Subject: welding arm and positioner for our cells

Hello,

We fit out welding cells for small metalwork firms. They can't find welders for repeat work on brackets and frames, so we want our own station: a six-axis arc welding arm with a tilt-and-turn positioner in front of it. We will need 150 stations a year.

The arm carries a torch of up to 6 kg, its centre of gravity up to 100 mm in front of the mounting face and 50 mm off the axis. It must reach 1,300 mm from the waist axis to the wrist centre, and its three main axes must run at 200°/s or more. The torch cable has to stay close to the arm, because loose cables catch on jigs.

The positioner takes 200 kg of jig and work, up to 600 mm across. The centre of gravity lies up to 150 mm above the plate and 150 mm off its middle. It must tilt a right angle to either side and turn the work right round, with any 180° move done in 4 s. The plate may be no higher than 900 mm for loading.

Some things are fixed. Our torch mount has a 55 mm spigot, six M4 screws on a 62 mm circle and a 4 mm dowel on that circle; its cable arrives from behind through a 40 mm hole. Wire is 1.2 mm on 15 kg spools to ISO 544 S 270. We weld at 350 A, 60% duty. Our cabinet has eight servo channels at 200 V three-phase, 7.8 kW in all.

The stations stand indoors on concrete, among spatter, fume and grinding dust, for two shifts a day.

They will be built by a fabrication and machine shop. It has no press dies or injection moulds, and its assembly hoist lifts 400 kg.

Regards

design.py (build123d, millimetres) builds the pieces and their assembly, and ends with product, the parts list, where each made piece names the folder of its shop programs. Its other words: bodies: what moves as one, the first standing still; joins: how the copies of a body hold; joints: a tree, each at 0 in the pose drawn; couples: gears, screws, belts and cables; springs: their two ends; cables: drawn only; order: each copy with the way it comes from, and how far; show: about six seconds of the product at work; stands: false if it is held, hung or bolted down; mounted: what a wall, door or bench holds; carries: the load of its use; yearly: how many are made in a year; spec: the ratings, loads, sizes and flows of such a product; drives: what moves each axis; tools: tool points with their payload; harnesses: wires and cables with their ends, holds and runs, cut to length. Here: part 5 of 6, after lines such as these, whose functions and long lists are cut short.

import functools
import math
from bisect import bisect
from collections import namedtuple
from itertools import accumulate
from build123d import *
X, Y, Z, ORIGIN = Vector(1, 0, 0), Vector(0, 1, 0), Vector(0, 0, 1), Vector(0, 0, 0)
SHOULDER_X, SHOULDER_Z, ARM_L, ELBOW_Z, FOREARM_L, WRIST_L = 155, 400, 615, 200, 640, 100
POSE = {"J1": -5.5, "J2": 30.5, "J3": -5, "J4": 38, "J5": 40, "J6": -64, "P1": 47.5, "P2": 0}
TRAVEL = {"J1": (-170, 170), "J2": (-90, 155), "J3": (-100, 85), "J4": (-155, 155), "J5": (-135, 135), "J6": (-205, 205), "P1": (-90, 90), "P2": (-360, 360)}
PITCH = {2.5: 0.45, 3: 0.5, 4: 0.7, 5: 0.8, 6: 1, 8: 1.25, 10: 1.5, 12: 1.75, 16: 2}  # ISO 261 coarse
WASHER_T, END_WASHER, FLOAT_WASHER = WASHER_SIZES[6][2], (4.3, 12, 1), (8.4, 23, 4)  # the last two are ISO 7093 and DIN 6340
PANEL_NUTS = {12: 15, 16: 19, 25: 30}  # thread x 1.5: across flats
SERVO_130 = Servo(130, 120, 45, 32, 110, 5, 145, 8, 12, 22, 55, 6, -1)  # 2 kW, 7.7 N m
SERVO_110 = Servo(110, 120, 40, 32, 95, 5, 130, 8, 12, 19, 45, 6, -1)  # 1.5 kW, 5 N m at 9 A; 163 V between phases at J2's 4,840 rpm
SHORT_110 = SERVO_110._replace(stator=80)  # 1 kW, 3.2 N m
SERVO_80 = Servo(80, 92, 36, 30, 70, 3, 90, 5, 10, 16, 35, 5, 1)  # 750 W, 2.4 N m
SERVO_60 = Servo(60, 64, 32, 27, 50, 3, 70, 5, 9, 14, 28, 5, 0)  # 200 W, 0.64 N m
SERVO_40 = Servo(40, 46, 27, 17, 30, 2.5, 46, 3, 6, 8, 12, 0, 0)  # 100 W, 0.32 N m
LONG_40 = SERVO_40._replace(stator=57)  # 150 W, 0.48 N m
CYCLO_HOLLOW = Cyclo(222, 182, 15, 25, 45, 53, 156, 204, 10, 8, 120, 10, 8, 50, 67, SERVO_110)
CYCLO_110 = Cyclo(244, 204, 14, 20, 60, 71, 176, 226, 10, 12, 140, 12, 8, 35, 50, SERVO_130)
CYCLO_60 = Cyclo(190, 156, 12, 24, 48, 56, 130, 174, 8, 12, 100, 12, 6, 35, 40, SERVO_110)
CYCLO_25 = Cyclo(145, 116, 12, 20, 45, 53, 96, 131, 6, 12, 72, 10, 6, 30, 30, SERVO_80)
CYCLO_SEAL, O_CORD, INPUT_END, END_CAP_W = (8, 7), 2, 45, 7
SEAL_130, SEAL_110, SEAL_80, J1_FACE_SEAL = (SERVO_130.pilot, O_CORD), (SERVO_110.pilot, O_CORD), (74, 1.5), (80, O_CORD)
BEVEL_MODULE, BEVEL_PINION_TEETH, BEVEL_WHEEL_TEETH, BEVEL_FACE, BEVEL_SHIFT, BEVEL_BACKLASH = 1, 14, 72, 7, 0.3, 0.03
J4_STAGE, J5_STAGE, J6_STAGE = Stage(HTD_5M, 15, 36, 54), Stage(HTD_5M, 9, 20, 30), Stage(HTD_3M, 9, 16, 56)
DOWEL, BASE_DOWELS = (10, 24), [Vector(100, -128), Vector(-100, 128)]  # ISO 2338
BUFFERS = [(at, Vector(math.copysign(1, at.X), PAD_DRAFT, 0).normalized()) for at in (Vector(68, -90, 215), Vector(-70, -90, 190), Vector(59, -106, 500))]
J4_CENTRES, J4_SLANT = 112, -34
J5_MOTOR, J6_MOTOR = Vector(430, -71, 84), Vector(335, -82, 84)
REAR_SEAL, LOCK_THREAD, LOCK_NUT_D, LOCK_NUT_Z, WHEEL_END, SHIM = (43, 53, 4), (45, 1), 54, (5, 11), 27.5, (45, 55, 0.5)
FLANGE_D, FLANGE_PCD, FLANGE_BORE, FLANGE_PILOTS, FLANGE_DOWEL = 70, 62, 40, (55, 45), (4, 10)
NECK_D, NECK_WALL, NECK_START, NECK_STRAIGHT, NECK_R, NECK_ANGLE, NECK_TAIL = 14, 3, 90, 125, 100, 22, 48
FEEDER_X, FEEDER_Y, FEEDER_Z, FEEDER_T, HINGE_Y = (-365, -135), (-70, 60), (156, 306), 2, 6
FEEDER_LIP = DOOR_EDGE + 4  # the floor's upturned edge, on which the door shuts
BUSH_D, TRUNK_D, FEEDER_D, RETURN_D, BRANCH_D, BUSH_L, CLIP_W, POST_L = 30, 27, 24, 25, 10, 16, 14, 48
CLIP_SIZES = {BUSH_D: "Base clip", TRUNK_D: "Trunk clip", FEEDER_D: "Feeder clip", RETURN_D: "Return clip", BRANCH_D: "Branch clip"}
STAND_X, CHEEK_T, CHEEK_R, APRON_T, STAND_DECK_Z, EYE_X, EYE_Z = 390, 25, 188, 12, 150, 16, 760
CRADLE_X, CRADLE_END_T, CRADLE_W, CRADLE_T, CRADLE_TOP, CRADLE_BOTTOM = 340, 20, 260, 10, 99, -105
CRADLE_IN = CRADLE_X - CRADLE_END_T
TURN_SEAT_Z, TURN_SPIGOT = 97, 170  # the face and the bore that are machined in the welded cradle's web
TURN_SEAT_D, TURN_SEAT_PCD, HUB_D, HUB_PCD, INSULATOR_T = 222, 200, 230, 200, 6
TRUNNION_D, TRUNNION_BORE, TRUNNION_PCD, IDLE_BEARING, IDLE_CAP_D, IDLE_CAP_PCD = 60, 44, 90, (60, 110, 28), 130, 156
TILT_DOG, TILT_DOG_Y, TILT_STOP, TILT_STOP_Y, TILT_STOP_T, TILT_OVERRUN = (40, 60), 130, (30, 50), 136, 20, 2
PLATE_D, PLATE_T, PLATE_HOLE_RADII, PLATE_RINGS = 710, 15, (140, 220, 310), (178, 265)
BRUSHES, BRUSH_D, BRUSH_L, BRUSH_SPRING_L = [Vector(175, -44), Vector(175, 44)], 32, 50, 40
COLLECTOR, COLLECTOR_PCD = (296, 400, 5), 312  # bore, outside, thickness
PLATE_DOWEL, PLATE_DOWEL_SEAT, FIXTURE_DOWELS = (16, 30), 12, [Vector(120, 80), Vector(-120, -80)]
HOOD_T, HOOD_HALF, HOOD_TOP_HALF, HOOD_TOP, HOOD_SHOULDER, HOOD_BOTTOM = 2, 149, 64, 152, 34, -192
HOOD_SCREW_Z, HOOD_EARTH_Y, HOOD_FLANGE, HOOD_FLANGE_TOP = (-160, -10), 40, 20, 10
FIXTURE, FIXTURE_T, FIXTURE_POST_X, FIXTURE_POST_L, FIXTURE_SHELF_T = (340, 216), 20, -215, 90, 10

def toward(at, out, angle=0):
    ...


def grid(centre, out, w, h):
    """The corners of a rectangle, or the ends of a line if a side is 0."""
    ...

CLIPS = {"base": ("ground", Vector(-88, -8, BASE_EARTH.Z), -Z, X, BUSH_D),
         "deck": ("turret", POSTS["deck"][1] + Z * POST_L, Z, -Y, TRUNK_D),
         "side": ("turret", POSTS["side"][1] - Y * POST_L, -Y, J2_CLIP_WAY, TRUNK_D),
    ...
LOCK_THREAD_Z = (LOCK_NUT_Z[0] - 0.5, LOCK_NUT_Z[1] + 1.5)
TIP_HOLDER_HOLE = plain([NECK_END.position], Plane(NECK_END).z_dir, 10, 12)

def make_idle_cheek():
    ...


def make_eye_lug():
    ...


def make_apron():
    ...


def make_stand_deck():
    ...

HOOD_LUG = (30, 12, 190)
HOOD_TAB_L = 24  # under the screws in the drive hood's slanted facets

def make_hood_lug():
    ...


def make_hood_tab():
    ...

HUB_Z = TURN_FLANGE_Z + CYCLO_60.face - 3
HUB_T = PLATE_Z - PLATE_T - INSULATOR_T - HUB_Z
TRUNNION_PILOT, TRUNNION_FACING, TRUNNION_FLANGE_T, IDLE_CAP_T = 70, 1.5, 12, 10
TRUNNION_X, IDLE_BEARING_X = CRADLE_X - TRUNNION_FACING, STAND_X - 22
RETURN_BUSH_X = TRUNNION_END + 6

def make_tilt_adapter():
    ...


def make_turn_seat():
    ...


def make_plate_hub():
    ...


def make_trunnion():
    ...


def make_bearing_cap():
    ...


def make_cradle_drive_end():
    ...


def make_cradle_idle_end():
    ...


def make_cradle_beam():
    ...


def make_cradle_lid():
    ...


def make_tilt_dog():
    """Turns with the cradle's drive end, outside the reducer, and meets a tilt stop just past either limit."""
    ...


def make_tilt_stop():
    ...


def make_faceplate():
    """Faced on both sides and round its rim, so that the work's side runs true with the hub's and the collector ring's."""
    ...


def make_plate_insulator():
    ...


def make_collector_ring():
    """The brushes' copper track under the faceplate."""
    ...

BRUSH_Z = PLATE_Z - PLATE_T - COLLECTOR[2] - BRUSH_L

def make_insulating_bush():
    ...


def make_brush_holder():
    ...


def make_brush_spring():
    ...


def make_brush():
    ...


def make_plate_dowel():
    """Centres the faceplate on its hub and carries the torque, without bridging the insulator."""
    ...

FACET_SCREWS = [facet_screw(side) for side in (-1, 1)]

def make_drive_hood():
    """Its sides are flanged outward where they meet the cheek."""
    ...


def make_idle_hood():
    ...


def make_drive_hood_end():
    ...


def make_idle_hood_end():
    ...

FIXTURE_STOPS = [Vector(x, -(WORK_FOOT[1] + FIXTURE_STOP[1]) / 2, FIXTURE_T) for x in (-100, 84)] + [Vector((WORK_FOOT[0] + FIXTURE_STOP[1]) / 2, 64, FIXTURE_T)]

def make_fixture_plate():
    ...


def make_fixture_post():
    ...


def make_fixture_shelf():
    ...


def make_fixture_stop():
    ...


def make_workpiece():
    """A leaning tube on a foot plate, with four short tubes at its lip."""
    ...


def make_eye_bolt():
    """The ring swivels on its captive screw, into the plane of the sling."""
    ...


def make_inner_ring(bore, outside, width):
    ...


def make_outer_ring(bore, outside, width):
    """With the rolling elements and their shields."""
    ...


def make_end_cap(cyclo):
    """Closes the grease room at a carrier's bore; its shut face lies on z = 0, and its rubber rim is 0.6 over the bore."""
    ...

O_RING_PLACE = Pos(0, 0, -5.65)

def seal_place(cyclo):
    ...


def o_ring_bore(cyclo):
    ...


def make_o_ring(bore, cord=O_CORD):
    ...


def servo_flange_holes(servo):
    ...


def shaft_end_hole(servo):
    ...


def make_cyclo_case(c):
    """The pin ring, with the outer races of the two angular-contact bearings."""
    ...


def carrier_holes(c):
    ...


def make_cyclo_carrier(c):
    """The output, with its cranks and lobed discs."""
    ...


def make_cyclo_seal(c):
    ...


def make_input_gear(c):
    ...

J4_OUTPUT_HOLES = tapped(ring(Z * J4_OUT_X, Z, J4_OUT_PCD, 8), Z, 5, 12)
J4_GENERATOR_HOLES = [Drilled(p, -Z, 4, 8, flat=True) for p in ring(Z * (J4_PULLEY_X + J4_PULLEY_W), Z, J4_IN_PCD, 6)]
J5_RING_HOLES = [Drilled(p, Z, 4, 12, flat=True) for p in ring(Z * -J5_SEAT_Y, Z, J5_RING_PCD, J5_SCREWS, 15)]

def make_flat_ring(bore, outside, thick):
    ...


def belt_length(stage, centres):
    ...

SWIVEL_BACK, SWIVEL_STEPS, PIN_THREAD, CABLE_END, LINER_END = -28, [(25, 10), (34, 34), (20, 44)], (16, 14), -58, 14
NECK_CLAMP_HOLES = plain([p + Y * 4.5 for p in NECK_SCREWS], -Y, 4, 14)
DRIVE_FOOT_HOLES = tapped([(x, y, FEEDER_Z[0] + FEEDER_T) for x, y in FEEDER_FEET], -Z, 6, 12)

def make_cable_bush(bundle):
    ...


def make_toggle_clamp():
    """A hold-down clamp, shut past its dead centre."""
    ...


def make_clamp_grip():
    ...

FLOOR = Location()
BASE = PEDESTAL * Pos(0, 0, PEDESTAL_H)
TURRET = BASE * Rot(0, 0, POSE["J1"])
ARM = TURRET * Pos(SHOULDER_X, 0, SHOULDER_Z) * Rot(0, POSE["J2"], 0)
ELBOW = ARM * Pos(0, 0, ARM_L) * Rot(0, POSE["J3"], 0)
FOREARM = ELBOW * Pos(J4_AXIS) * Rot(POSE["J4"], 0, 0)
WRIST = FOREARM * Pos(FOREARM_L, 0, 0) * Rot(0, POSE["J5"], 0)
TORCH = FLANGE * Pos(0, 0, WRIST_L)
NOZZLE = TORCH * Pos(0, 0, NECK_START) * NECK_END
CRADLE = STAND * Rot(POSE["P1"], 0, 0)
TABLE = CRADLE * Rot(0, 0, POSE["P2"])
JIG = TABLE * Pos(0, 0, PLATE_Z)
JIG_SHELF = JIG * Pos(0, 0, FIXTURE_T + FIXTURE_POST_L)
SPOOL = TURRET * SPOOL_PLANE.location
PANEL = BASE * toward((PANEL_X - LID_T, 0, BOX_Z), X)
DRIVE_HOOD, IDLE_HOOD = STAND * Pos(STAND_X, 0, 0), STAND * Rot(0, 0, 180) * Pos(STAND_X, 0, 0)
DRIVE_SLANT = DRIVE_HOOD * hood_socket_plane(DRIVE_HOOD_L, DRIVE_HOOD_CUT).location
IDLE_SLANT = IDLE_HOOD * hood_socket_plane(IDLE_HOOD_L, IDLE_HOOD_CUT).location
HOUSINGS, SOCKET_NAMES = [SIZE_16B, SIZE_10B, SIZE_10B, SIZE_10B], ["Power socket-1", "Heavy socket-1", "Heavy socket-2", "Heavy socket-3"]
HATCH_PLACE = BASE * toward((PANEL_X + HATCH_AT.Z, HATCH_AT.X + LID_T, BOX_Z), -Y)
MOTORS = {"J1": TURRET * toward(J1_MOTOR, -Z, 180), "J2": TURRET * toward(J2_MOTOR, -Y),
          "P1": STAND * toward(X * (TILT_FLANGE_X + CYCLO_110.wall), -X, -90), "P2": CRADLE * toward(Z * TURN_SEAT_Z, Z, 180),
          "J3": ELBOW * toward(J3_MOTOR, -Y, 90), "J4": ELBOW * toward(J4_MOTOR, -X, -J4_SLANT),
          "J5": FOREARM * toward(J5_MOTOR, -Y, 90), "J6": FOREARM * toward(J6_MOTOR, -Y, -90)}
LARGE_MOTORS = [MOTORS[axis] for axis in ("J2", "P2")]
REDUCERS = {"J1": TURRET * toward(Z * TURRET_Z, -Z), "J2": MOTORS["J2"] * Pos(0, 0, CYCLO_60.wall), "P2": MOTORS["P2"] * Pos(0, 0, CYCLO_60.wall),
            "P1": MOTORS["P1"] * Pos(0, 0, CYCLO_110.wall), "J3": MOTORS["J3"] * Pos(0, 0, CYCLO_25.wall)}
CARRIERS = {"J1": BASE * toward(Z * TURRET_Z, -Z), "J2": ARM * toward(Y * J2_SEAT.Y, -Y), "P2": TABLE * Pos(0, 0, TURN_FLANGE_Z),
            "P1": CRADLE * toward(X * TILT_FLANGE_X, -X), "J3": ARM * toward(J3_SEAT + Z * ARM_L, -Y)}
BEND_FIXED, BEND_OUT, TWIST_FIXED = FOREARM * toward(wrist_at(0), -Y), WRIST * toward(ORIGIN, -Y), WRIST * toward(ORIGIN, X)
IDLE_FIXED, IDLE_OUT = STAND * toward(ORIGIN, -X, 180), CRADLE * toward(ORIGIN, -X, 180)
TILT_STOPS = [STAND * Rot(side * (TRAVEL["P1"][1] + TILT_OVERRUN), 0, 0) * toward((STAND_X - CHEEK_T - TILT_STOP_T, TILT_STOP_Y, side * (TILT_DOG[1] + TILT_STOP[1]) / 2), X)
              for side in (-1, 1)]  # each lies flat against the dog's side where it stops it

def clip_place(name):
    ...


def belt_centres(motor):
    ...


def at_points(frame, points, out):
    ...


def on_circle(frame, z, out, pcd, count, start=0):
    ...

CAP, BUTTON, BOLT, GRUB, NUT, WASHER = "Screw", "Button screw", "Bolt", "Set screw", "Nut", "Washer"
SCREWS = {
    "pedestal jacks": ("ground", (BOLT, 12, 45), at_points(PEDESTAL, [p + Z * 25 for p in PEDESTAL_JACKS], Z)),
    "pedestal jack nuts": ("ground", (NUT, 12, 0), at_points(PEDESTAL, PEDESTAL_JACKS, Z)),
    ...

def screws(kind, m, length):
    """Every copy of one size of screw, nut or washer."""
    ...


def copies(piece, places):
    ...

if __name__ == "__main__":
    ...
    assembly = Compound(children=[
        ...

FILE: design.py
        IDLE_FIXED * Pos(0, 0, STAND_X - CHEEK_T) * make_idle_cheek(),  # Idle cheek-1
        *copies(make_apron(), [Rot(0, 0, turn) * toward(-Y * CHEEK_R, -Y) for turn in (0, 180)]),  # Apron
        Pos(0, 0, STAND_DECK_Z) * make_stand_deck(),  # Stand deck-1
        *copies(make_eye_lug(), [Rot(0, 0, turn) * Pos(STAND_X, 0, EYE_Z - CHEEK_T) for turn in (0, 180)]),  # Eye lug
        *copies(make_eye_bolt(), [Pos(a * (STAND_X + EYE_X), 0, EYE_Z) * Rot(0, 0, 45) for a in (-1, 1)]),  # Eye bolt
        *copies(make_hood_lug(), [side * Pos(HOOD_LUG[0] / 2, b * (HOOD_HALF - HOOD_T - HOOD_LUG[1] / 2), sum(HOOD_SCREW_Z) / 2) * Rot(180 * (b < 0), 0, 0) * Pos(0, 0, -HOOD_LUG[2] / 2)
                                  for side in (DRIVE_HOOD, IDLE_HOOD) for b in (-1, 1)]),  # Hood lug
        *copies(make_hood_tab(), [DRIVE_HOOD * p.location * Pos(-3, HOOD_TAB_L / 2, -HOOD_T - HOOD_LUG[1] / 2) * Rot(90, 0, 0) for p in FACET_SCREWS]),  # Hood tab
        REDUCERS["P1"] * make_cyclo_case(CYCLO_110),  # P1 reducer case-1
        CARRIERS["P1"] * make_cyclo_carrier(CYCLO_110),  # P1 carrier-1
        REDUCERS["P1"] * seal_place(CYCLO_110) * make_cyclo_seal(CYCLO_110),  # P1 lip seal-1
        REDUCERS["P1"] * O_RING_PLACE * make_o_ring(o_ring_bore(CYCLO_110)),  # P1 O-ring-1
        REDUCERS["P1"] * make_input_gear(CYCLO_110),  # P1 input gear-1
        *copies(make_end_cap(CYCLO_60), [CARRIERS[axis] * toward(Z * c.face, -Z) for axis, c in (("P1", CYCLO_110), ("P2", CYCLO_60), ("J2", CYCLO_60))]),  # End cap
        MOTORS["P1"] * make_tilt_adapter(),  # Tilt adapter-1
        IDLE_OUT * make_trunnion(),  # Trunnion-1
        IDLE_OUT * Pos(0, 0, IDLE_BEARING_X) * make_inner_ring(*IDLE_BEARING),  # Bearing 2212 inner-1
        IDLE_FIXED * Pos(0, 0, IDLE_BEARING_X) * make_outer_ring(*IDLE_BEARING),  # Bearing 2212 outer-1
        IDLE_FIXED * make_bearing_cap(),  # Bearing cap-1
        *copies(make_flat_ring(*FLOAT_WASHER), on_circle(IDLE_FIXED, STAND_X + IDLE_CAP_T, Z, IDLE_CAP_PCD, 6)),  # Clamping washer
        IDLE_FIXED * Pos(0, 0, RETURN_BUSH_X) * make_cable_bush(RETURN_D),  # Return bush-1
        CRADLE * make_cradle_beam(),  # Cradle beam-1
        CRADLE * toward(X * CRADLE_IN, X) * make_cradle_drive_end(),  # Cradle drive end-1
        IDLE_OUT * Pos(0, 0, CRADLE_IN) * make_cradle_idle_end(),  # Cradle idle end-1
        CRADLE * Pos(0, 0, CRADLE_BOTTOM - 2) * make_cradle_lid(),  # Cradle lid-1
        CRADLE * toward((CRADLE_X, TILT_DOG_Y, 0), X) * make_tilt_dog(),  # Tilt dog-1
        *copies(make_tilt_stop(), TILT_STOPS),  # Tilt stop
        CRADLE * Pos(0, 0, TURN_SEAT_Z) * make_turn_seat(),  # Turn seat-1
        *copies(make_brush_holder(), [CRADLE * Pos(at + Z * CRADLE_TOP) for at in BRUSHES]),  # Brush holder
        *copies(make_brush_spring(), [CRADLE * Pos(at + Z * (BRUSH_Z - BRUSH_SPRING_L)) for at in BRUSHES]),  # Brush spring
        *copies(make_brush(), [CRADLE * Pos(at + Z * BRUSH_Z) for at in BRUSHES]),  # Brush
        JIG * Pos(0, 0, -PLATE_T - COLLECTOR[2]) * make_collector_ring(),  # Collector ring-1
        *copies(make_plate_dowel(), at_points(TABLE, grid(Z * (HUB_Z + HUB_T - PLATE_DOWEL_SEAT), Z, HUB_PCD, 0), Z)),  # Plate dowel
        TABLE * Pos(0, 0, HUB_Z) * make_plate_hub(),  # Plate hub-1
        TABLE * Pos(0, 0, HUB_Z + HUB_T) * make_plate_insulator(),  # Plate insulator-1
        JIG * Pos(0, 0, -PLATE_T) * make_faceplate(),  # Faceplate-1
        *copies(make_insulating_bush(), on_circle(JIG, -19.5, Z, HUB_PCD, 8, 22.5)),  # Insulating bush
        DRIVE_HOOD * make_drive_hood(),  # Drive hood-1
        DRIVE_HOOD * make_drive_hood_end(),  # Drive hood end-1
        IDLE_HOOD * make_idle_hood(),  # Idle hood-1
        IDLE_HOOD * make_idle_hood_end(),  # Idle hood end-1

        JIG * make_fixture_plate(),  # Fixture plate-1
        JIG * Pos(FIXTURE_POST_X, 0, FIXTURE_T) * make_fixture_post(),  # Fixture post-1
        JIG_SHELF * make_fixture_shelf(),  # Fixture shelf-1
        *copies(make_fixture_stop(), [JIG * toward(at, Z, angle) for at, angle in zip(FIXTURE_STOPS, (0, 0, 90))]),  # Fixture stop
        JIG_SHELF * make_toggle_clamp(),  # Toggle clamp-1
        JIG_SHELF * make_clamp_grip(),  # Clamp grip-1
        JIG * Pos(0, 0, FIXTURE_T) * make_workpiece(),  # Workpiece-1

        *screws(BOLT, 12, 45),  # Bolt M12x45
        *screws(BOLT, 12, 60),  # Bolt M12x60
        *screws(BOLT, 16, 40),  # Bolt M16x40
        *screws(BUTTON, 3, 6),  # Button screw M3x6
        *screws(BUTTON, 3, 8),  # Button screw M3x8
        *screws(BUTTON, 4, 8),  # Button screw M4x8
        *screws(BUTTON, 4, 12),  # Button screw M4x12
        *screws(BUTTON, 4, 20),  # Button screw M4x20
        *screws(BUTTON, 5, 12),  # Button screw M5x12
        *screws(BUTTON, 5, 16),  # Button screw M5x16
        *screws(BUTTON, 6, 16),  # Button screw M6x16
        *screws(BUTTON, 8, 25),  # Button screw M8x25
        *screws(NUT, 3, 0),  # Nut M3
        *screws(NUT, 4, 0),  # Nut M4
        *screws(NUT, 6, 0),  # Nut M6
        *screws(NUT, 12, 0),  # Nut M12
        *screws(CAP, 2.5, 10),  # Screw M2.5x10
        *screws(CAP, 2.5, 12),  # Screw M2.5x12
        *screws(CAP, 3, 12),  # Screw M3x12
        *screws(CAP, 3, 16),  # Screw M3x16
        *screws(CAP, 4, 12),  # Screw M4x12
        *screws(CAP, 4, 16),  # Screw M4x16
        *screws(CAP, 5, 20),  # Screw M5x20
        *screws(CAP, 5, 30),  # Screw M5x30
        *screws(CAP, 5, 50),  # Screw M5x50
        *screws(CAP, 5, 100),  # Screw M5x100
        *screws(CAP, 6, 12),  # Screw M6x12
        *screws(CAP, 6, 16),  # Screw M6x16
        *screws(CAP, 6, 20),  # Screw M6x20
        *screws(CAP, 6, 25),  # Screw M6x25
        *screws(CAP, 6, 35),  # Screw M6x35
        *screws(CAP, 6, 55),  # Screw M6x55
        *screws(CAP, 6, 60),  # Screw M6x60
        *screws(CAP, 6, 65),  # Screw M6x65
        *screws(CAP, 8, 20),  # Screw M8x20
        *screws(CAP, 8, 25),  # Screw M8x25
        *screws(CAP, 8, 35),  # Screw M8x35
        *screws(CAP, 8, 40),  # Screw M8x40
        *screws(CAP, 10, 20),  # Screw M10x20
        *screws(CAP, 10, 25),  # Screw M10x25
        *screws(CAP, 10, 30),  # Screw M10x30
        *screws(CAP, 10, 35),  # Screw M10x35
        *screws(CAP, 10, 40),  # Screw M10x40
        *screws(CAP, 10, 45),  # Screw M10x45
        *screws(CAP, 10, 70),  # Screw M10x70
        *screws(CAP, 12, 35),  # Screw M12x35
        *screws(CAP, 12, 40),  # Screw M12x40
        *screws(CAP, 12, 45),  # Screw M12x45

        *screws(GRUB, 3, 8),  # Set screw M3x8
        *screws(GRUB, 6, 6),  # Set screw M6x6
        *screws(GRUB, 6, 12),  # Set screw M6x12
        *screws(GRUB, 8, 8),  # Set screw M8x8
        *screws(WASHER, 6, 0),  # Washer M6
        *screws(WASHER, 8, 0),  # Washer M8
        *screws(WASHER, 16, 0),  # Washer M16
    ])


# ================================================================ pieces
TEAL, BLACK, NAVY, RED, OXIDE = "#2aa9ad paint", "#17181b paint", "#161c2a paint", "#d8281e paint", "#7c2429 paint"
S235, DC01, C45, ALU, A356, LAMINATE = "mild steel S235", "steel DC01", "steel C45", "aluminium 6061-T6", "aluminium A356", "phenolic laminate"
MADE = [
    (S235, NAVY, "Pedestal foot, Pedestal column, Pedestal gusset, Pedestal top, Connector box, Connector plate, Battery hatch"),
    ("structural steel S355", NAVY, "Stop block, Stop dog"), (DC01, TEAL, "Seal cover"), (DC01, NAVY, "Base cover"),
    ("cast iron", NAVY, "Base"), ("ductile iron", TEAL, "Turret, Upper arm"), (A356, TEAL, "Elbow housing, Forearm, Forearm cover"),
    (ALU, TEAL, "Belt cover, Wrist body, Bearing retainer, Gear cap"), ("PA12", "black plastic", "Cable guide, Tube mouth"),
    (ALU, "aluminium", "J4 pulley, J5 pulley, J6 pulley, Clip post, Door catch"), ("case-hardening steel 16MnCr5", "steel", "J1 pinion"),
    (C45, "blackened steel", "J4 spindle, J6 shaft, Pilot sleeve, Lock nut, Bearing spacer, Tool flange, Spool axle, Trunnion, Tilt adapter, Turn seat, Plate hub, Bearing cap"),
    (S235, "zinc steel", "Motor plate, Faceplate, Fixture plate, Fixture post, Fixture shelf"), (S235, "blackened steel", "Fixture stop, Cable tube"),
    (S235, BLACK, "Service cover, Feeder bracket, Spool bracket, Conduit arm, Cradle beam, Cradle drive end, Cradle idle end, Tilt dog"),
    (DC01, BLACK, "Feeder case, Cradle lid, Drive hood, Drive hood end, Idle hood, Idle hood end"), (DC01, RED, "Feeder door"),
    (S235, TEAL, "Stand foot, Foot gusset, Drive cheek, Idle cheek, Apron, Stand deck, Hood lug, Hood tab, Eye lug, Tilt stop"), (S235, OXIDE, "Floor plate, Floor pad"),
    ("acetal (POM)", "black plastic", "J4 sleeve, Coupling bush, Coupling washer"), ("rubber NBR", "black rubber", "Belt gasket, Forearm gasket"),
    (LAMINATE, "black plastic", "Torch holder, Feeder insulator, Plate insulator, Plate dowel, Insulating bush, Brush holder"),
    ("copper", "copper", "Collector ring"), ("spring steel", "steel", "Brush spring"),
    ("acrylic", "clear", "Feeder window"), ("FR4", "green plastic", "Battery board")]


def threads(holes):
    """The tapped holes of a bought piece."""
    return [{"male": False, "d": h.tap or h.d, "pitch": PITCH[h.tap or h.d], "from": h.at, "to": h.at - h.out * (h.tap_depth or h.depth)} for h in holes]


def thread(male, d, start, end, pitch=None):
    return {"male": male, "d": d, "pitch": pitch or PITCH[d], "from": [0, 0, start], "to": [0, 0, end]}


def bought(name, finish, material, grams, tapped_holes=()):
    return {"bought": name, "finish": finish, "material": material, "grams": grams, "threads": list(tapped_holes)}


def servo_names(axis):
    """Stator, brake, encoder and rotor of an axis."""
    if MOTORS[axis] in LARGE_MOTORS:
        return [f"{part} 110-{LARGE_MOTORS.index(MOTORS[axis]) + 1}" for part in ("Stator", "Brake", "Encoder", "Rotor")]
    return [f"{axis} {part}-1" for part in ("stator", "brake", "encoder", "rotor")]


def servo_pieces(axis, servo, rating, grams):
    name = f"AC servo motor 200 V {rating}, {servo.square} mm flange, with shaft seal, 24 V brake and absolute encoder"
    stator, brake, encoder, rotor = (copy.rpartition("-")[0] for copy in servo_names(axis))
    return {stator: bought(name, NAVY, "steel", round(0.55 * grams), [] if servo.facing else threads(servo_flange_holes(servo))),
            brake: bought(name, NAVY, "steel", round(0.17 * grams)), encoder: bought(name, "black plastic", "PBT-GF30", round(0.04 * grams)),
            rotor: bought(name, "steel", "steel", round(0.24 * grams), threads(shaft_end_hole(servo)))}


def o_ring_piece(bore, cord=O_CORD):
    return {"bought": f"ORING {bore:g}x{cord:g}", "material": "rubber NBR"}


def cyclo_pieces(prefix, c, name, grams, input_grams):
    return {f"{prefix} reducer case": bought(name, TEAL, "steel", round(0.42 * grams)), f"{prefix} input gear": bought(name, "steel", "steel", input_grams),
            f"{prefix} carrier": bought(name, "steel", "steel", round(0.58 * grams), threads(carrier_holes(c))),
            f"{prefix} lip seal": bought(name, "black rubber", "rubber FKM", 40),
            f"{prefix} O-ring": o_ring_piece(o_ring_bore(c))}


def bearing_pieces(prefix, name, grams):
    return {f"{prefix} inner": bought(name, "steel", "steel", 0.35 * grams), f"{prefix} outer": bought(name, "steel", "steel", 0.65 * grams)}


def screw_name(kind, m, length):
    return f"{kind} M{m}x{length}" if length else f"{kind} M{m}"


J4_UNIT = "large-bore strain wave reducer 50:1 with a 56 mm bore and crossed-roller bearing"
TORCH_MOUNT = "insulated hollow-wrist torch mount 350 A with sheathed rotary coupling for current, gas and signal, keyed neck clamp, neck seal and shock sensor, 24 V break contact"
SWAN_NECK = f"gas-cooled robot torch neck 350 A, {NECK_ANGLE} degrees, insulated and jacketed"
TORCH_PLUG = "power pin of the torch cable, in an insulating handle"
J5_UNIT = "flat hollow strain wave reducer 50:1, 16 N m, with crossed-roller bearing"
DIFFUSER = "tip holder with gas diffuser and nozzle insulator"
WIRE_DRIVE = "four-roll wire drive on an insulating foot, with gear motor 24 V 60 W"
SPOOL_HUB, WIRE_SPOOL, TOGGLE_CLAMP = "braked spool hub 50 mm with drive pin", "spool ISO 544 S 270 with 15 kg of 1.2 mm welding wire", "horizontal toggle clamp 2 kN"
STANDARDS = {CAP: "ISO4762", BUTTON: "ISO7380", BOLT: "ISO4017", GRUB: "ISO4026", NUT: "ISO4032", WASHER: "ISO7089"}
PIECES = {
    **{name: {"folder": name.lower().replace(" ", "_"), "material": material, "finish": finish} for material, finish, names in MADE for name in names.split(", ")},
    **{screw_name(*size): {"bought": screw_name(STANDARDS[size[0]], *size[1:])} for _, size, _ in SCREWS.values()},
    **servo_pieces("J1", SHORT_110, "1000 W", 5200), **servo_pieces("J2", SERVO_110, "1500 W, 9 A, 5000 rpm at most", 6800),
    **servo_pieces("J3", SERVO_80, "750 W", 3200), **servo_pieces("J4", SERVO_60, "200 W", 1400),
    **servo_pieces("J5", SERVO_40, "100 W", 550), **servo_pieces("J6", LONG_40, "150 W", 700), **servo_pieces("P1", SERVO_130, "2000 W", 10000),
    **cyclo_pieces("J1", CYCLO_HOLLOW, "hollow cycloidal reducer 32.54:1, 490 N m, with centre gear", 11500, 1400),
    **cyclo_pieces("Size 60", CYCLO_60, "cycloidal reducer 121:1, 600 N m", 8900, 300),
    **cyclo_pieces("J3", CYCLO_25, "cycloidal reducer 121:1, 245 N m", 4400, 200),
    **cyclo_pieces("P1", CYCLO_110, "cycloidal reducer 161:1, 1078 N m", 17400, 350),
    "J4 circular spline": bought(J4_UNIT, "steel", "steel", 650), "J4 flexspline": bought(J4_UNIT, "steel", "steel", 600, threads(J4_OUTPUT_HOLES)),
    "J4 wave generator": bought(J4_UNIT, "steel", "steel", 450, threads(J4_GENERATOR_HOLES)),
    "J5 circular spline": bought(J5_UNIT, TEAL, "steel", 200, threads(J5_RING_HOLES)), "J5 flexspline": bought(J5_UNIT, "steel", "steel", 180),
    "J5 wave generator": bought(J5_UNIT, "steel", "steel", 110),
    **bearing_pieces("Bearing 6814", "ball bearing 6814-2RS, 70 x 90 x 10", 135), **bearing_pieces("Bearing 6810", "ball bearing 6810, 50 x 65 x 7", 52),
    **bearing_pieces("Bearing 6800", "ball bearing 6800-2RS, 10 x 19 x 5", 5), **bearing_pieces("Bearing 6801", "ball bearing 6801-2RS, 12 x 21 x 5", 6),
    **bearing_pieces("Bearing 6803", "ball bearing 6803-2RS, 17 x 26 x 5", 8), **bearing_pieces("Bearing 6805", "ball bearing 6805-2RS, 25 x 37 x 7", 22),
    **bearing_pieces("Bearing 2212", "self-aligning ball bearing 2212-2RS, 60 x 110 x 28", 1100),
    **bearing_pieces("Bearing 6811", "ball bearing 6811, 55 x 72 x 9", 83), **bearing_pieces("Roller bearing", "crossed-roller bearing RA5008, 50 x 66 x 8", 80),
    "Tube seal": bought("shaft seal DIN 3760 45 x 62 x 7", "black rubber", "rubber NBR", 12),
    "J4 lip seal": bought("shaft seal DIN 3760 70 x 90 x 10", "black rubber", "rubber NBR", 25),
    "J6 lip seal": bought("shaft seal 55 x 68 x 7", "black rubber", "rubber FKM", 12),
    "Rear lip seal": bought("sealing ring G 43 x 53 x 4", "black rubber", "rubber NBR", 5),
    "End cap": bought("sealing end cap 35 x 7", "black rubber", "rubber NBR", 9), "J3 end cap": bought("sealing end cap 30 x 7", "black rubber", "rubber NBR", 7),
    "Motor O-ring": o_ring_piece(*SEAL_110), "J3 motor O-ring": o_ring_piece(*SEAL_80), "P1 motor O-ring": o_ring_piece(*SEAL_130), "Carrier O-ring": o_ring_piece(*J1_FACE_SEAL),
    "Bevel pinion": bought(f"hardened and ground bevel gear, module {BEVEL_MODULE}, {BEVEL_PINION_TEETH} teeth", "steel", "steel", 8),
    "Bevel wheel": bought(f"hardened and ground bevel gear, module {BEVEL_MODULE}, {BEVEL_WHEEL_TEETH} teeth", "steel", "steel", 200),
    "Wheel shim": bought("shim ring DIN 988 45 x 55 x 0.5", "steel", "steel", 3),
    "J6 key": bought("parallel key DIN 6885 B 3 x 3 x 6", "steel", "steel", 0.4), "End washer": bought("large washer 4.3 x 12 x 1", "zinc steel", "steel", 0.8),
    "Clamping washer": bought("thick hardened washer DIN 6340 8.4 x 23 x 4", "blackened steel", "steel", 11),
    "Dowel pin": {"bought": "ISO2338 {}x{}".format(*DOWEL)}, "Flange dowel": {"bought": "ISO2338 {}x{}".format(*FLANGE_DOWEL)},
    "J4 motor pulley": bought("timing pulley HTD 36-5M, keyed bore 14", "blackened steel", "aluminium", 100),
    **{f"{axis} motor pulley": bought(f"timing pulley HTD {stage.small}-{stage.belt.pitch}M, D-shaped bore 8", "blackened steel", "steel", grams)
       for axis, stage, grams in (("J5", J5_STAGE, 48), ("J6", J6_STAGE, 9))},
    **{f"{axis} belt": bought(f"timing belt HTD {belt_length(stage, centres)}-{stage.belt.pitch}M-{stage.width}", "black rubber", "rubber CR", 22)
       for axis, stage, centres in (("J4", J4_STAGE, J4_CENTRES), ("J5", J5_STAGE, belt_centres(J5_MOTOR)), ("J6", J6_STAGE, belt_centres(J6_MOTOR)))},
    "Brush": bought("copper-graphite brush 32 x 50, 200 A, with a screw terminal", "copper", "copper", 220),
    "Earth screw": bought("earth screw M6 x 12 with captive serrated lock washer", "zinc steel", "steel", 6, [thread(True, 6, 0, -12)]),
    "Anchor": bought("wedge anchor M16 with nut and washer", "zinc steel", "steel", 110),
    "Eye bolt": bought("swivel eye bolt M10, grade 10, 400 kg in any direction and 1000 kg straight", "zinc steel", "steel", 110, [thread(True, 10, 0, -17)]),
    "Standoff": bought("hexagon spacer M3 x 8, male and female", "brass", "brass", 1.5, [thread(True, 3, 0, -3), thread(False, 3, 8, 2)]),
    "Buffer": bought("urethane buffer 28 x 14 with M8 stud", "black rubber", "TPU", 20, [thread(True, 8, 0, -10)]),
    **{name: bought(f"rubber-lined cable clip DIN 3016, {d} mm", "black rubber", "steel", d) for d, name in CLIP_SIZES.items()},
    **{name: bought(f"split cable grommet 40 mm for {d} mm", "black rubber", "rubber NBR", 14) for name, d in (("Cable bush", BUSH_D), ("Return bush", RETURN_D))},
    "Grommet": bought("split cable grommet 20 mm", "black rubber", "rubber NBR", 3),
    "Edge guard": bought("oblong grommet 95 x 43 for a 7 to 8 mm wall", "black rubber", "rubber NBR", 13),
    "Blanking plug": bought("blanking plug 14 mm", "black rubber", "rubber NBR", 1),
    "Power socket": bought("heavy-duty bulkhead socket, size 16B, with 40 crimp contacts, 500 V 16 A", "grey paint", "aluminium", 250),
    "Power plug": bought("heavy-duty hood, size 16B, with 40 crimp contacts and M32 gland", "#7f9299 paint", "aluminium", 340),
    "Heavy socket": bought("heavy-duty bulkhead socket, size 10B, with 42 crimp contacts and coding pins, 250 V 10 A", "grey paint", "aluminium", 200),
    "Heavy plug": bought("heavy-duty hood, size 10B, with 42 crimp contacts, coding pins and M25 gland", "#7f9299 paint", "aluminium", 270),
    "Gas inlet": bought("push-in bulkhead union for 6 mm hose", "brass", "brass", 25, [thread(True, 12, 0, -14, 1.5)]),
    **{f"Panel nut M{d}": bought(f"thin lock nut M{d} x 1.5", "brass", "brass", d / 4, [thread(False, d, 0, 4, 1.5)]) for d in PANEL_NUTS},
    "Welding socket": bought("insulated welding panel socket with 13 mm bore, 500 A, for up to 120 mm2", "black plastic", "brass", 130, [thread(True, 25, 0, -12, 1.5)]),
    "Welding plug": bought("bayonet welding cable plug with 13 mm pin, for up to 120 mm2", "black rubber", "brass", 140),
    "Feeder socket": bought("M12 panel socket, 5 pins, 4 A", "chrome", "brass", 22, [thread(True, 16, 0, -10, 1.5)]),
    "Conduit coupling": bought("quick coupling for wire conduit", "chrome", "brass", 70, [thread(True, 16, 0, -20, 1.5)]),
    "Shock sensor": bought(TORCH_MOUNT, BLACK, "aluminium", 560), "Neck clamp": bought(TORCH_MOUNT, "brass", "brass", 140, threads(NECK_CLAMP_HOLES)),
    "Torch swivel": bought(TORCH_MOUNT, "black plastic", "brass", 220, [thread(False, PIN_THREAD[0], SWIVEL_BACK, SWIVEL_BACK + PIN_THREAD[1] + 1, 1.5)]),
    "Cable plug": bought("front power pin of the torch cable, M16 x 1.5, with gas seal and two ring contacts, in an insulating grip", "black plastic", "brass", 100,
                         [thread(True, PIN_THREAD[0], SWIVEL_BACK, SWIVEL_BACK + PIN_THREAD[1], 1.5)]),
    "Torch neck": bought(SWAN_NECK, "chrome", "copper", 190, threads(TIP_HOLDER_HOLE)),
    "Neck sleeve": bought(SWAN_NECK, "white plastic", "PTFE", 19), "Neck jacket": bought(SWAN_NECK, "chrome", "brass", 72),
    "Neck liner": {**bought("steel spiral liner 2 x 4 for 1.2 mm wire", "steel", "steel", 25), "flexible": True},
    "Sensor boot": bought("rubber boot of the torch mount", "black rubber", "rubber CR", 40),
    "Tip holder": bought(DIFFUSER, "brass", "brass", 28, [thread(True, 10, 0, -10), thread(False, 6, 22, 14)]),
    "Contact tip": bought("contact tip M6 for 1.2 mm wire", "copper", "copper", 10, [thread(True, 6, 22, 15)]),
    "Nozzle insulator": bought(DIFFUSER, "white plastic", "PTFE", 5), "Gas nozzle": bought("conical gas nozzle, push-on with spring grip", "chrome", "copper", 50),
    "Wire drive": bought(WIRE_DRIVE, "dark grey paint", "aluminium", 2540, [
        {"male": False, "d": 24, "pitch": 1.5, "from": [FEEDER_X[1] - 6, 0, ELBOW_Z], "to": [FEEDER_X[1] - 22, 0, ELBOW_Z]}]),
    "Feed roll": bought(WIRE_DRIVE, "steel", "steel", 90), "Drive foot": bought(WIRE_DRIVE, "black plastic", "PA6-GF30", 60, threads(DRIVE_FOOT_HOLES)),
    "Torch plug": bought(TORCH_PLUG, "brass", "brass", 210, [thread(True, 24, 0, -14, 1.5)]),
    "Plug handle": bought(TORCH_PLUG, "black plastic", "PA6-GF30", 45), "Plug ferrule": bought(TORCH_PLUG, "chrome", "aluminium", 5),
    "Gas valve": bought("solenoid gas valve 24 V 4 W", "brass", "brass", 130, [thread(True, 12, 0, 8, 1.5)]),
    "Door hinge": bought("butt hinge 36 x 30", "black plastic", "zinc", 25),
    "Door knob": bought("knurled thumb screw M6 x 12", "black plastic", "steel", 12, [thread(True, 6, 0, -12)]),
    "Spool brake": bought(SPOOL_HUB, "black plastic", "PA6-GF30", 50), "Spool hub": bought(SPOOL_HUB, "black plastic", "PA6-GF30", 190, [thread(True, 48, 112, 129, 3)]),
    "Hub cap": bought("push-in cap of the spool hub, 30 mm", "zinc steel", "steel", 20),
    "Spool nut": bought("spool hub's ring nut M48", "grey plastic", "PA6-GF30", 35, [thread(False, 48, 117, 129, 3)]),
    "Spool": bought(WIRE_SPOOL, "black plastic", "PS", 700), "Wire coil": bought(WIRE_SPOOL, "steel", "steel", 15000),
    "Drum back": bought("back of a clear spool cover", "clear", "PC", 160), "Spool drum": bought("drum of a clear spool cover", "clear", "PC", 420),
    "Workpiece": {**bought("customer's bracket, tacked for welding", "steel", "steel", 7000), "prop": True},
    "Toggle clamp": bought(TOGGLE_CLAMP, "zinc steel", "steel", 380), "Clamp grip": bought(TOGGLE_CLAMP, "#c8202e plastic", "PVC", 30),
}
PIECES["Tool flange"]["threads"] = [thread(True, LOCK_THREAD[0], *LOCK_THREAD_Z, LOCK_THREAD[1])]
PIECES["Lock nut"]["threads"] = [thread(False, LOCK_THREAD[0], *LOCK_NUT_Z, LOCK_THREAD[1])]

# ================================================================ order of assembly; each step also names the body of its copies
BODIES = {"ground": []}


def spot(frame, point=ORIGIN):
    return [round(v, 3) for v in (frame * Pos(point)).position]


def aim(frame, way=Z):
    return [round(v, 6) for v in (frame * Pos(way)).position - frame.position]


def several(piece, count, first=1):
    return [f"{piece}-{k}" for k in range(first, first + count)]


def put_unit(parts, frame=None, way=Z, travel=80):
    """One step for copies on several bodies: {body: copies}."""
    for link, names in parts.items():
        BODIES.setdefault(link, []).extend(name for name in names if name[0] != "@")
    return {"put": [name for names in parts.values() for name in names], **({"from": aim(frame, way), "travel": travel} if frame is not None else {})}


def put(link, names, *way_in):
    return put_unit({link: [names] if isinstance(names, str) else names}, *way_in)


def by_way(step, frame, *moves):
    """The same step, along several moves from its place outward."""
    return {"put": step["put"], "path": [aim(frame, move) for move in moves]}


def lay(link, name, how):
    return {**put(link, name), "in_place": how}


def fasten(joint):
    link, size, places = SCREWS[joint]
    before = sum(len(p) for _, s, p in list(SCREWS.values())[:list(SCREWS).index(joint)] if s == size)
    return put(link, several(screw_name(*size), len(places), before + 1), places[0], Z, size[2] + 25)


def aside(name, steps, *way_in):
    """A sub-assembly, and the step that brings it in."""
    return [{"group": name, "steps": steps}, put("ground", "@" + name, *way_in)]


def put_motor(axis, link, travel=70):
    *fixed, rotor = servo_names(axis)
    return put_unit({link: fixed, f"{axis} rotor": [rotor]}, MOTORS[axis], -Z, travel)


def put_reducer(axis, prefix, n, case_link, carrier_link, input_link, way=Z):
    unit = put_unit({case_link: [f"{prefix} reducer case-{n}", f"{prefix} lip seal-{n}"], carrier_link: [f"{prefix} carrier-{n}"], input_link: [f"{prefix} input gear-{n}"]})
    return aside(f"{axis} reducer", [unit, put(case_link, f"{prefix} O-ring-{n}", REDUCERS[axis], -Z, 50)], REDUCERS[axis], way, 90)


def put_bearing(prefix, n, inner_link, outer_link, *way_in):
    return put_unit({inner_link: [f"{prefix} inner-{n}"], outer_link: [f"{prefix} outer-{n}"]}, *way_in)


def clip_name(name):
    same = [other for other in CLIPS if CLIPS[other][4] == CLIPS[name][4]]
    return f"{CLIP_SIZES[CLIPS[name][4]]}-{same.index(name) + 1}"


def put_clips(*names):
    return [step for name in names for step in (put(CLIPS[name][0], clip_name(name), clip_place(name), Z, 12), fasten(f"clip {name}"))]


OUT_OF_CRADLE, OVER_LIP = (-Z * 190, Y * 550), (Z * (FEEDER_LIP - 1), Y * 150)
ARM_ORDER = [
    put("turret", "Turret-1"), put_bearing("Bearing 6811", 1, "J1 input", "turret", TURRET, -Z, 110),
    *put_reducer("J1", "J1", 1, "turret", "ground", "J1 input"), fasten("J1 case"),
    *aside("base", [put("ground", "Base-1"), put("ground", "Tube seal-1", BASE), put("ground", "Carrier O-ring-1", BASE)], BASE, -Z), fasten("J1 carrier"),
    put("turret", "Cable tube-1", TURRET, Z, 160), put("turret", "Tube mouth-1", TURRET, -Z, 140),
    put("ground", "Stop block-1", BASE, X), fasten("stop block"), fasten("J1 plugs"), put("turret", "Motor O-ring-1", TURRET),
    *aside("J1 motor", [put_motor("J1", "turret"), put("J1 rotor", "J1 pinion-1", TURRET, -Z), fasten("J1 pinion")], TURRET), fasten("J1 motor"),
    *put_reducer("J2", "Size 60", 1, "turret", "upper arm", "J2 rotor"), fasten("J2 case"), fasten("J2 plugs"),
    put("turret", "Motor O-ring-2", TURRET, Y), put_motor("J2", "turret"), fasten("J2 motor"), fasten("J2 input"), put("upper arm", "End cap-3", ARM, -Y),
    put("upper arm", "Upper arm-1", ARM, -Y), fasten("J2 carrier"),
    *[put("upper arm", f"Buffer-{k + 1}", ARM, out, 30) for k, (_, out) in enumerate(BUFFERS)], put("upper arm", several("Edge guard", 2), ARM, -Y, 30),
    *aside("elbow", [
        put("elbow", "Elbow housing-1"), fasten("J3 plugs"),
        *put_reducer("J3", "J3", 1, "elbow", "upper arm", "J3 rotor"), fasten("J3 case"),
        put("elbow", "J3 motor O-ring-1", ELBOW, Y), put_motor("J3", "elbow"), fasten("J3 motor"), fasten("J3 input"), put("upper arm", "J3 end cap-1", ELBOW, -Y),
        *aside("J4 unit", [put_unit({"elbow": ["J4 circular spline-1"], "forearm": ["J4 flexspline-1"], "J4 input": ["J4 wave generator-1"]}),
                           put("forearm", "J4 spindle-1", ELBOW, X), fasten("J4 spindle")], ELBOW, -X, 350),
        fasten("J4 ring"), put_bearing("Bearing 6814", 1, "forearm", "elbow", ELBOW, X), put("elbow", "J4 lip seal-1", ELBOW, X),
        put("J4 input", "J4 pulley-1", ELBOW, -X), fasten("J4 pulley"), put_motor("J4", "elbow", 190), fasten("J4 motor"),
        by_way(put("J4 rotor", "J4 motor pulley-1"), ELBOW, -X * 26, Y * 120), fasten("J4 motor pulley"), lay("elbow", "J4 belt-1", "wound"),
        put("forearm", "J4 sleeve-1", ELBOW, -X, 120), put("elbow", "Seal cover-1", ELBOW, X), fasten("seal cover"),
        put("elbow", "Belt gasket-1", ELBOW, -X, 20), put("elbow", "Belt cover-1", ELBOW, -X, 20), fasten("belt cover")], ARM, Y, 120),
    fasten("J3 carrier"), put("forearm", "Forearm-1", ELBOW, X), fasten("forearm"), fasten("forearm plugs"),
    *aside("wrist", [
        put("wrist", "Wrist body-1"), put_bearing("Roller bearing", 1, "flange", "wrist", WRIST, X),
        put("wrist", "Bearing retainer-1", WRIST, X), fasten("retainer"), put("wrist", "J6 lip seal-1", WRIST, X),
        put("flange", "Tool flange-1", WRIST, X), put("flange", "Bearing spacer-1", WRIST, -X, 100), put_bearing("Bearing 6810", 1, "flange", "wrist", WRIST, -X),
        *[put("flange", name, WRIST, -X) for name in ("Wheel shim-1", "Bevel wheel-1", "Lock nut-1")],
        *aside("pinion", [put("wrist", "Pilot sleeve-1"), put_bearing("Bearing 6800", 1, "J6 input", "wrist", WRIST, Y), put_bearing("Bearing 6803", 1, "J5 input", "wrist", WRIST, -Y),
                          put("J6 input", "J6 shaft-1", WRIST, -Y), put("J6 input", "Bevel pinion-1", WRIST, Y)], WRIST, -Y),
        *aside("gear cap", [put("wrist", "Gear cap-1"), put("wrist", "Rear lip seal-1", WRIST, X)], WRIST, -X), fasten("gear cap"), fasten("pinion hood"),
        fasten("wrist plug"), put("wrist", "Cable guide-1", WRIST, -X, 140), fasten("cable guide"),
        put_unit({"forearm": ["J5 circular spline-1"], "wrist": ["J5 flexspline-1"], "J5 input": ["J5 wave generator-1"]}, WRIST, -Y), fasten("J5 output"),
        put_bearing("Bearing 6805", 1, "J5 input", "forearm", WRIST, -Y), put_bearing("Bearing 6801", 1, "J6 input", "J5 input", WRIST, -Y)], FOREARM, Y),
    fasten("J5 ring"), put("J5 input", "J5 pulley-1", FOREARM, -Y), fasten("J5 pulley"), fasten("J5 pulley lock"),
    put("J6 input", "J6 key-1", BEND_OUT, X, 10), *[put("J6 input", name, FOREARM, -Y) for name in ("J6 pulley-1", "End washer-1")], fasten("J6 pulley"),
    # The harness is threaded here, from below, before its split bush and its clips are closed round it
    put("forearm", "Grommet-1", FOREARM, -Z, 30), put("forearm", "Blanking plug-1", FOREARM, Y), put("turret", "Cable bush-1", TURRET),
    put("turret", "Clip post-1", TURRET), *put_clips("deck"), put("turret", "Clip post-2", TURRET, -Y), *put_clips("side", "arm low", "arm high"), put("upper arm", "Earth screw-4", ARM, -Y),
    *[by_way(step, ELBOW, -Z * 16, Y * 200) for step in put_clips("shelf")], *put_clips("base"), put("ground", "Earth screw-1", BASE, -Z, 100),
    put("ground", "Base cover-1", BASE, -Z), fasten("base cover"),
    *[step for k, axis in enumerate(("J5", "J6")) for step in (
        *aside(f"{axis} motor", [put_motor(axis, "forearm"), put("forearm", f"Motor plate-{k + 1}", FOREARM, -Y), fasten(f"{axis} motor"),
                                 put(f"{axis} rotor", f"{axis} motor pulley-1", FOREARM, -Y), fasten(f"{axis} motor pulley")], FOREARM, -Y, 120),
        fasten(f"{axis} plate"), lay("forearm", f"{axis} belt-1", "wound"))],
    put("elbow", "Feeder bracket-1", ELBOW, Z, 170), fasten("feeder bracket"), put("elbow", "Clip post-3", ELBOW), *put_clips("roll"),
    *aside("feeder", [
        put("elbow", "Feeder case-1"), by_way(fasten("case hinge nuts"), ELBOW, -Z * 20, Y * 120), *put_clips("case"), by_way(fasten("case clip nut"), ELBOW, Y * 160),
        put("elbow", "Gas valve-1", ELBOW, X, 30), put("elbow", ["Panel nut M12-2", "Coupling bush-2"], ELBOW, -X), put("elbow", "Coupling washer-2", ELBOW, X),
        put("elbow", ["Welding socket-2", "Feeder socket-1", "Conduit coupling-2"], ELBOW, -X),
        by_way(put("elbow", [*several("Panel nut M16", 2), "Panel nut M25-2"]), ELBOW, X * 60, Z * 14, Y * 150),
        by_way(put_unit({"elbow": ["Wire drive-1", "Drive foot-1"], "feed roll": ["Feed roll-1"]}), ELBOW, *OVER_LIP),
        by_way(put("elbow", "Door catch-1"), ELBOW, *OVER_LIP), fasten("door catch"), put("elbow", "Feeder insulator-1", ELBOW, -Z), fasten("drive washers"), fasten("wire drive"),
        put("elbow", ["Torch plug-1", "Plug handle-1", "Plug ferrule-1"], ELBOW, X),
        *aside("door", [put("elbow", "Feeder door-1"), put("elbow", "Feeder window-1", ELBOW, -Y), put("elbow", several("Door hinge", 2), ELBOW),
                        fasten("door hinges"), by_way(fasten("door hinge nuts"), ELBOW, -Z * 20, -Y * 40)], ELBOW, Y),
        fasten("case hinges"), put("elbow", "Door knob-1", ELBOW, Y)], ELBOW),
    fasten("feeder insulator"), put("elbow", "Service cover-1", ELBOW, -Y), fasten("service cover"), *put_clips("elbow"),
    by_way(fasten("clip nut"), ELBOW, Y * 25, -X * 450),
    # The torch cable is pushed through the wrist until its pin stands out of the flange; the mount is screwed on the pin there, in the open, and then set on the flange
    put("flange", "Flange dowel-1", TORCH),
    *aside("mount", [put_unit({"flange": ["Shock sensor-1", "Neck clamp-1"], "wrist": ["Torch swivel-1"]}), put("wrist", "Cable plug-1", TORCH, -Z)], TORCH), fasten("torch"),
    put("flange", "Sensor boot-1", TORCH, Z, 120), put("flange", "Torch holder-1", TORCH), put("flange", ["Torch neck-1", "Neck sleeve-1", "Neck jacket-1"], TORCH),
    fasten("torch neck"), fasten("torch holder"), lay("flange", "Neck liner-1", "threaded"),
    *[put("flange", names, NOZZLE) for names in (["Tip holder-1", "Nozzle insulator-1"], "Contact tip-1", "Gas nozzle-1")],
    *aside("spool holder", [put("turret", "Spool bracket-1"), put("turret", "Conduit arm-1", SPOOL), put("turret", "Spool axle-1", SPOOL), fasten("spool axle"),
                            *[put("turret", name, SPOOL, X) for name in ("Coupling bush-1", "Conduit coupling-1")],
                            *[put("turret", name, SPOOL, -X) for name in ("Coupling washer-1", "Panel nut M16-3")]], TURRET, -X),
    put("turret", "Stop dog-1", TURRET, -X), fasten("dog"), put("turret", "Drum back-1", SPOOL),
    put_unit({"turret": ["Spool brake-1"], "spool": ["Spool hub-1"]}, SPOOL), fasten("spool hub"), put("spool", "Hub cap-1", SPOOL),
    put("spool", ["Spool-1", "Wire coil-1"], SPOOL, Z, 140), put("spool", "Spool nut-1", SPOOL), put("turret", "Spool drum-1", SPOOL, Z, 140),
    *aside("box", [put("ground", "Connector box-1"), put("ground", "Welding socket-1", BASE, -Y), by_way(put("ground", "Panel nut M25-1"), BASE, Y * 50, X * 80)], BASE, -X),
    *aside("panel", [put("ground", "Connector plate-1"), put("ground", [*SOCKET_NAMES[:2], "Gas inlet-1"], PANEL, -Z),
                     *[fasten(f"socket {k}{nuts}") for k in (1, 2) for nuts in ("", " nuts")], put("ground", "Panel nut M12-1", PANEL)], BASE, -X), fasten("box"),
    *aside("hatch", [put("ground", "Battery hatch-1"), put("ground", several("Standoff", 4), HATCH_PLACE), put("ground", "Battery board-1", HATCH_PLACE), fasten("board")], BASE, Y),
    fasten("hatch"), put("elbow", "Welding plug-2", ELBOW, -X),
    put("forearm", "Forearm gasket-1", FOREARM, -Y), put("forearm", "Forearm cover-1", FOREARM, -Y), fasten("forearm cover")]
ORDER = [
    put("ground", "Pedestal foot-1"), put("ground", "Pedestal column-1", FLOOR), put("ground", several("Pedestal gusset", 8), FLOOR, Z, 450),
    put("ground", "Pedestal top-1", FLOOR), fasten("pedestal jack nuts"), fasten("pedestal jacks"), put("ground", several("Anchor", 8), FLOOR),
    put("ground", several("Dowel pin", 2), FLOOR), put("ground", "Earth screw-3", BASE, X),
    put("ground", "Floor plate-1", FLOOR), put("ground", several("Floor pad", 4), FLOOR), put("ground", several("Anchor", 8, 9), FLOOR),

    *aside("positioner", [
        put("ground", "Stand deck-1"), put("ground", "Drive cheek-1", FLOOR, X), put("ground", "Idle cheek-1", FLOOR, -X),
        put("ground", "Apron-1", FLOOR, -Y), put("ground", "Apron-2", FLOOR, Y), put("ground", several("Stand foot", 4), FLOOR, -Z),
        put("ground", several("Foot gusset", 2), FLOOR, Y), put("ground", several("Foot gusset", 2, 3), FLOOR, -Y),
        put("ground", [*several("Hood lug", 2), *several("Hood tab", 2), "Eye lug-1"], FLOOR, X), put("ground", [*several("Hood lug", 2, 3), "Eye lug-2"], FLOOR, -X),
        put("ground", several("Tilt stop", 2), FLOOR, -X),
        fasten("foot jack nuts"), fasten("foot jacks"), put("ground", several("Eye bolt", 2), FLOOR),
        *aside("cradle", [put("cradle", "Cradle beam-1"), put("cradle", "Cradle drive end-1", FLOOR, X), put("cradle", "Cradle idle end-1", FLOOR, -X),
                          put("cradle", "Tilt dog-1", FLOOR, X),
                          put("cradle", "Turn seat-1", CRADLE), fasten("turn seat")], FLOOR, Z, 450),
        *put_reducer("P1", "P1", 1, "ground", "cradle", "P1 rotor", -Z), put("ground", "Tilt adapter-1", FLOOR, X), fasten("P1 case"),
        by_way(fasten("P1 carrier"), CRADLE, -X * 150, *OUT_OF_CRADLE),
        put("ground", "P1 motor O-ring-1", FLOOR, X), put_motor("P1", "ground"), fasten("P1 motor"), put("ground", "Earth screw-2", FLOOR, X), fasten("P1 input"), fasten("P1 plugs"),
        by_way(put("cradle", "End cap-1"), CRADLE, -X * 150, *OUT_OF_CRADLE),
        put("cradle", "Trunnion-1", FLOOR, -X, 120), fasten("trunnion"),
        *aside("idle bearing", [put("ground", "Bearing cap-1"), put_bearing("Bearing 2212", 1, "cradle", "ground", FLOOR, X)], FLOOR, -X),
        put("ground", several("Clamping washer", 6), FLOOR, -X), fasten("bearing cap"),
        *put_reducer("P2", "Size 60", 2, "cradle", "table", "P2 rotor"), fasten("P2 case"),
        put("cradle", "Motor O-ring-3", CRADLE, -Z, 260), put_motor("P2", "cradle", 260), fasten("P2 motor"), fasten("P2 input"),
        fasten("P2 plugs"), put("table", "End cap-2", CRADLE),
        *[by_way(step, CRADLE, -Z * 80, *OUT_OF_CRADLE) for step in (put("cradle", "Clip post-4"), *put_clips("cradle"))], put("ground", "Return bush-1", FLOOR, -X),
        *[step for k in (1, 2) for step in aside(f"collector {k}", [
            put("cradle", f"Brush-{k}"), put("cradle", f"Brush spring-{k}", CRADLE, -Z), put("cradle", f"Brush holder-{k}", CRADLE, -Z, 120)], CRADLE)],
        fasten("brush washers"), fasten("brush holder"),
        put("table", "Plate hub-1", CRADLE), fasten("P2 carrier"), put("table", several("Plate dowel", 2), CRADLE), put("table", "Plate insulator-1", CRADLE),
        *aside("faceplate", [put("table", "Faceplate-1"), put("table", "Collector ring-1", CRADLE, -Z), fasten("collector ring")], CRADLE),
        put("table", several("Insulating bush", 8), CRADLE), fasten("faceplate washers"), fasten("faceplate"),
        *aside("drive hood", [put("ground", "Drive hood-1"), put("ground", "Drive hood end-1", FLOOR, -Z, 400), put("ground", "Heavy socket-2", DRIVE_SLANT), fasten("socket 3"),
                              *[fasten(f"drive {part}") for part in ("stud", "stud nut", "lug nut")],
                              by_way(fasten("socket 3 nuts"), FLOOR, Vector(aim(DRIVE_SLANT)) * -20, -X * 520)], FLOOR, X, 300),
        *aside("idle hood", [put("ground", "Idle hood-1"), put("ground", "Idle hood end-1", FLOOR, -Z, 400),
                             put("ground", ["Heavy socket-3", "Welding socket-3"], IDLE_SLANT), put("ground", "Panel nut M25-3", IDLE_SLANT, -Z, 140), fasten("socket 4"),
                             *[fasten(f"idle {part}") for part in ("stud", "stud nut", "lug nut")],
                             by_way(fasten("socket 4 nuts"), FLOOR, Vector(aim(IDLE_SLANT)) * -40, X * 160)], FLOOR, -X),
        fasten("hoods front"), fasten("hoods rear"), fasten("facet front"), fasten("facet rear"),
        put("ground", "Heavy plug-2", DRIVE_SLANT), put("ground", ["Heavy plug-3", "Welding plug-3"], IDLE_SLANT),
        by_way(put("cradle", "Cradle lid-1"), CRADLE, -Z * 10, Y * 500), by_way(fasten("cradle lid"), CRADLE, -Z * 20, Y * 500),
        *aside("fixture", [put("table", "Fixture plate-1"), put("table", "Fixture post-1", JIG), put("table", "Fixture shelf-1", JIG),
                           put("table", several("Fixture stop", 3), JIG), fasten("fixture stops"), put("table", several("Dowel pin", 2, 3), JIG, -Z)], JIG), fasten("fixture"),
        put("table", "Workpiece-1", JIG), put("table", ["Toggle clamp-1", "Clamp grip-1"], JIG), fasten("toggle clamp")], FLOOR, Z, 300),
    fasten("foot washers"), fasten("feet"),

    *aside("arm", ARM_ORDER, FLOOR), *[by_way(put("ground", several("Bolt M16x40", 2, first)), BASE, Z * 50, X * out) for first, out in ((1, -500), (3, 500))],
    put("ground", ["Power plug-1", "Heavy plug-1"], BASE, -X), put("ground", "Welding plug-1", BASE, -Y),
]

JOINS = [[a, b, how] for how, pairs in {
    # MAG fillet welds; TIG on the hoods
    "weld": [("Pedestal foot-1", "Pedestal column-1"), ("Pedestal top-1", "Pedestal column-1"),
             *[(gusset, other) for gusset in several("Pedestal gusset", 8) for other in ("Pedestal foot-1", "Pedestal column-1", "Pedestal top-1")],
             *[(pad, "Floor plate-1") for pad in several("Floor pad", 4)],
             *[(cheek, other) for cheek in ("Drive cheek-1", "Idle cheek-1") for other in ("Stand deck-1", "Apron-1", "Apron-2")],
             ("Stand deck-1", "Apron-1"), ("Stand deck-1", "Apron-2"),
             *[pair for foot, gusset, apron in ((1, 4, 1), (2, 1, 2), (3, 3, 1), (4, 2, 2)) for pair in (
                 (f"Stand foot-{foot}", f"Apron-{apron}"), (f"Foot gusset-{gusset}", f"Apron-{apron}"), (f"Foot gusset-{gusset}", f"Stand foot-{foot}"))],
             *zip(several("Hood lug", 4), ("Drive cheek-1", "Drive cheek-1", "Idle cheek-1", "Idle cheek-1")), ("Eye lug-1", "Drive cheek-1"), ("Eye lug-2", "Idle cheek-1"),
             ("Cradle beam-1", "Cradle drive end-1"), ("Cradle beam-1", "Cradle idle end-1"), ("Tilt dog-1", "Cradle drive end-1"),
             *[(stop, "Drive cheek-1") for stop in several("Tilt stop", 2)], ("Drive hood-1", "Drive hood end-1"), ("Idle hood-1", "Idle hood end-1"),
             ("Fixture post-1", "Fixture plate-1"), ("Fixture post-1", "Fixture shelf-1")],
    "press": [("Tube seal-1", "Base-1"), ("Cable bush-1", "Cable tube-1"), ("J4 sleeve-1", "J4 spindle-1"), ("J4 lip seal-1", "Elbow housing-1"),
              ("Bearing 6814 inner-1", "J4 spindle-1"), ("Bearing 6814 outer-1", "Elbow housing-1"), ("Grommet-1", "Forearm-1"), ("Blanking plug-1", "Forearm-1"),
              ("Bearing 6800 inner-1", "J6 shaft-1"), ("Bearing 6801 inner-1", "J6 shaft-1"), ("Bearing 6800 outer-1", "Pilot sleeve-1"), ("Bearing 6803 outer-1", "Pilot sleeve-1"),
              *[(f"Bearing {race}-1", "J5 wave generator-1") for race in ("6801 outer", "6803 inner", "6805 inner")], ("Rear lip seal-1", "Gear cap-1"),
              ("End cap-1", "P1 carrier-1"), ("End cap-2", "Size 60 carrier-2"), ("End cap-3", "Size 60 carrier-1"), ("J3 end cap-1", "J3 carrier-1"),
              ("Flange dowel-1", "Tool flange-1"), *[(pin, "Plate hub-1") for pin in several("Plate dowel", 2)],
              *zip(several("Dowel pin", 4), ("Pedestal top-1", "Pedestal top-1", "Fixture plate-1", "Fixture plate-1")),
              ("Bearing 6810 inner-1", "Tool flange-1"), ("Bearing 6810 outer-1", "Wrist body-1"), ("Roller bearing inner-1", "Tool flange-1"), ("J6 lip seal-1", "Bearing retainer-1"),
              ("Bearing 6811 outer-1", "Turret-1"), ("Bearing 6811 inner-1", "J1 input gear-1"), ("Bearing 2212 inner-1", "Trunnion-1"), ("Bearing 2212 outer-1", "Bearing cap-1"),
              ("Return bush-1", "Bearing cap-1"), ("Neck liner-1", "Tip holder-1"), ("Hub cap-1", "Spool hub-1"),
              # This ring is a push fit that the screwed retainer clamps
              ("Roller bearing outer-1", "Wrist body-1"),
              # The nozzle is held by its spring, the hoods by their latches and the welding plugs by their bayonets
              ("Gas nozzle-1", "Nozzle insulator-1"), *[(name.replace("socket", "plug"), name) for name in SOCKET_NAMES], *zip(several("Welding plug", 3), several("Welding socket", 3))],
    # Retaining compound on the round seats; the bevel pinion is driven by its flat, and the mesh presses it against its bearing
    "glue": [("Feeder window-1", "Feeder door-1"), ("Cable tube-1", "Turret-1"), ("Tube mouth-1", "Cable tube-1"), ("Bevel pinion-1", "J6 shaft-1")],
    "clamp": [("Neck clamp-1", "Torch neck-1")],
    "snap": [("Spool drum-1", "Drum back-1"), ("Sensor boot-1", "Shock sensor-1"), *[(guard, "Upper arm-1") for guard in several("Edge guard", 2)]],
}.items() for a, b in pairs]


# ================================================================ joints, gearing and drives
def hinge(name, on, moves, frame, **more):
    travel = {"range": [end - POSE[name] for end in TRAVEL[name]]} if name in TRAVEL else {}
    return {"name": name, "type": "hinge", "on": on, "moves": moves, "at": spot(frame), "axis": aim(frame), **travel, **more}


MOTOR_LINKS = {"J1": "turret", "J2": "turret", "J3": "elbow", "J4": "elbow", "J5": "forearm", "J6": "forearm", "P1": "ground", "P2": "cradle"}
TORCH_LIFTED = {"J2": -24}  # the torch leaves the work before the positioner moves
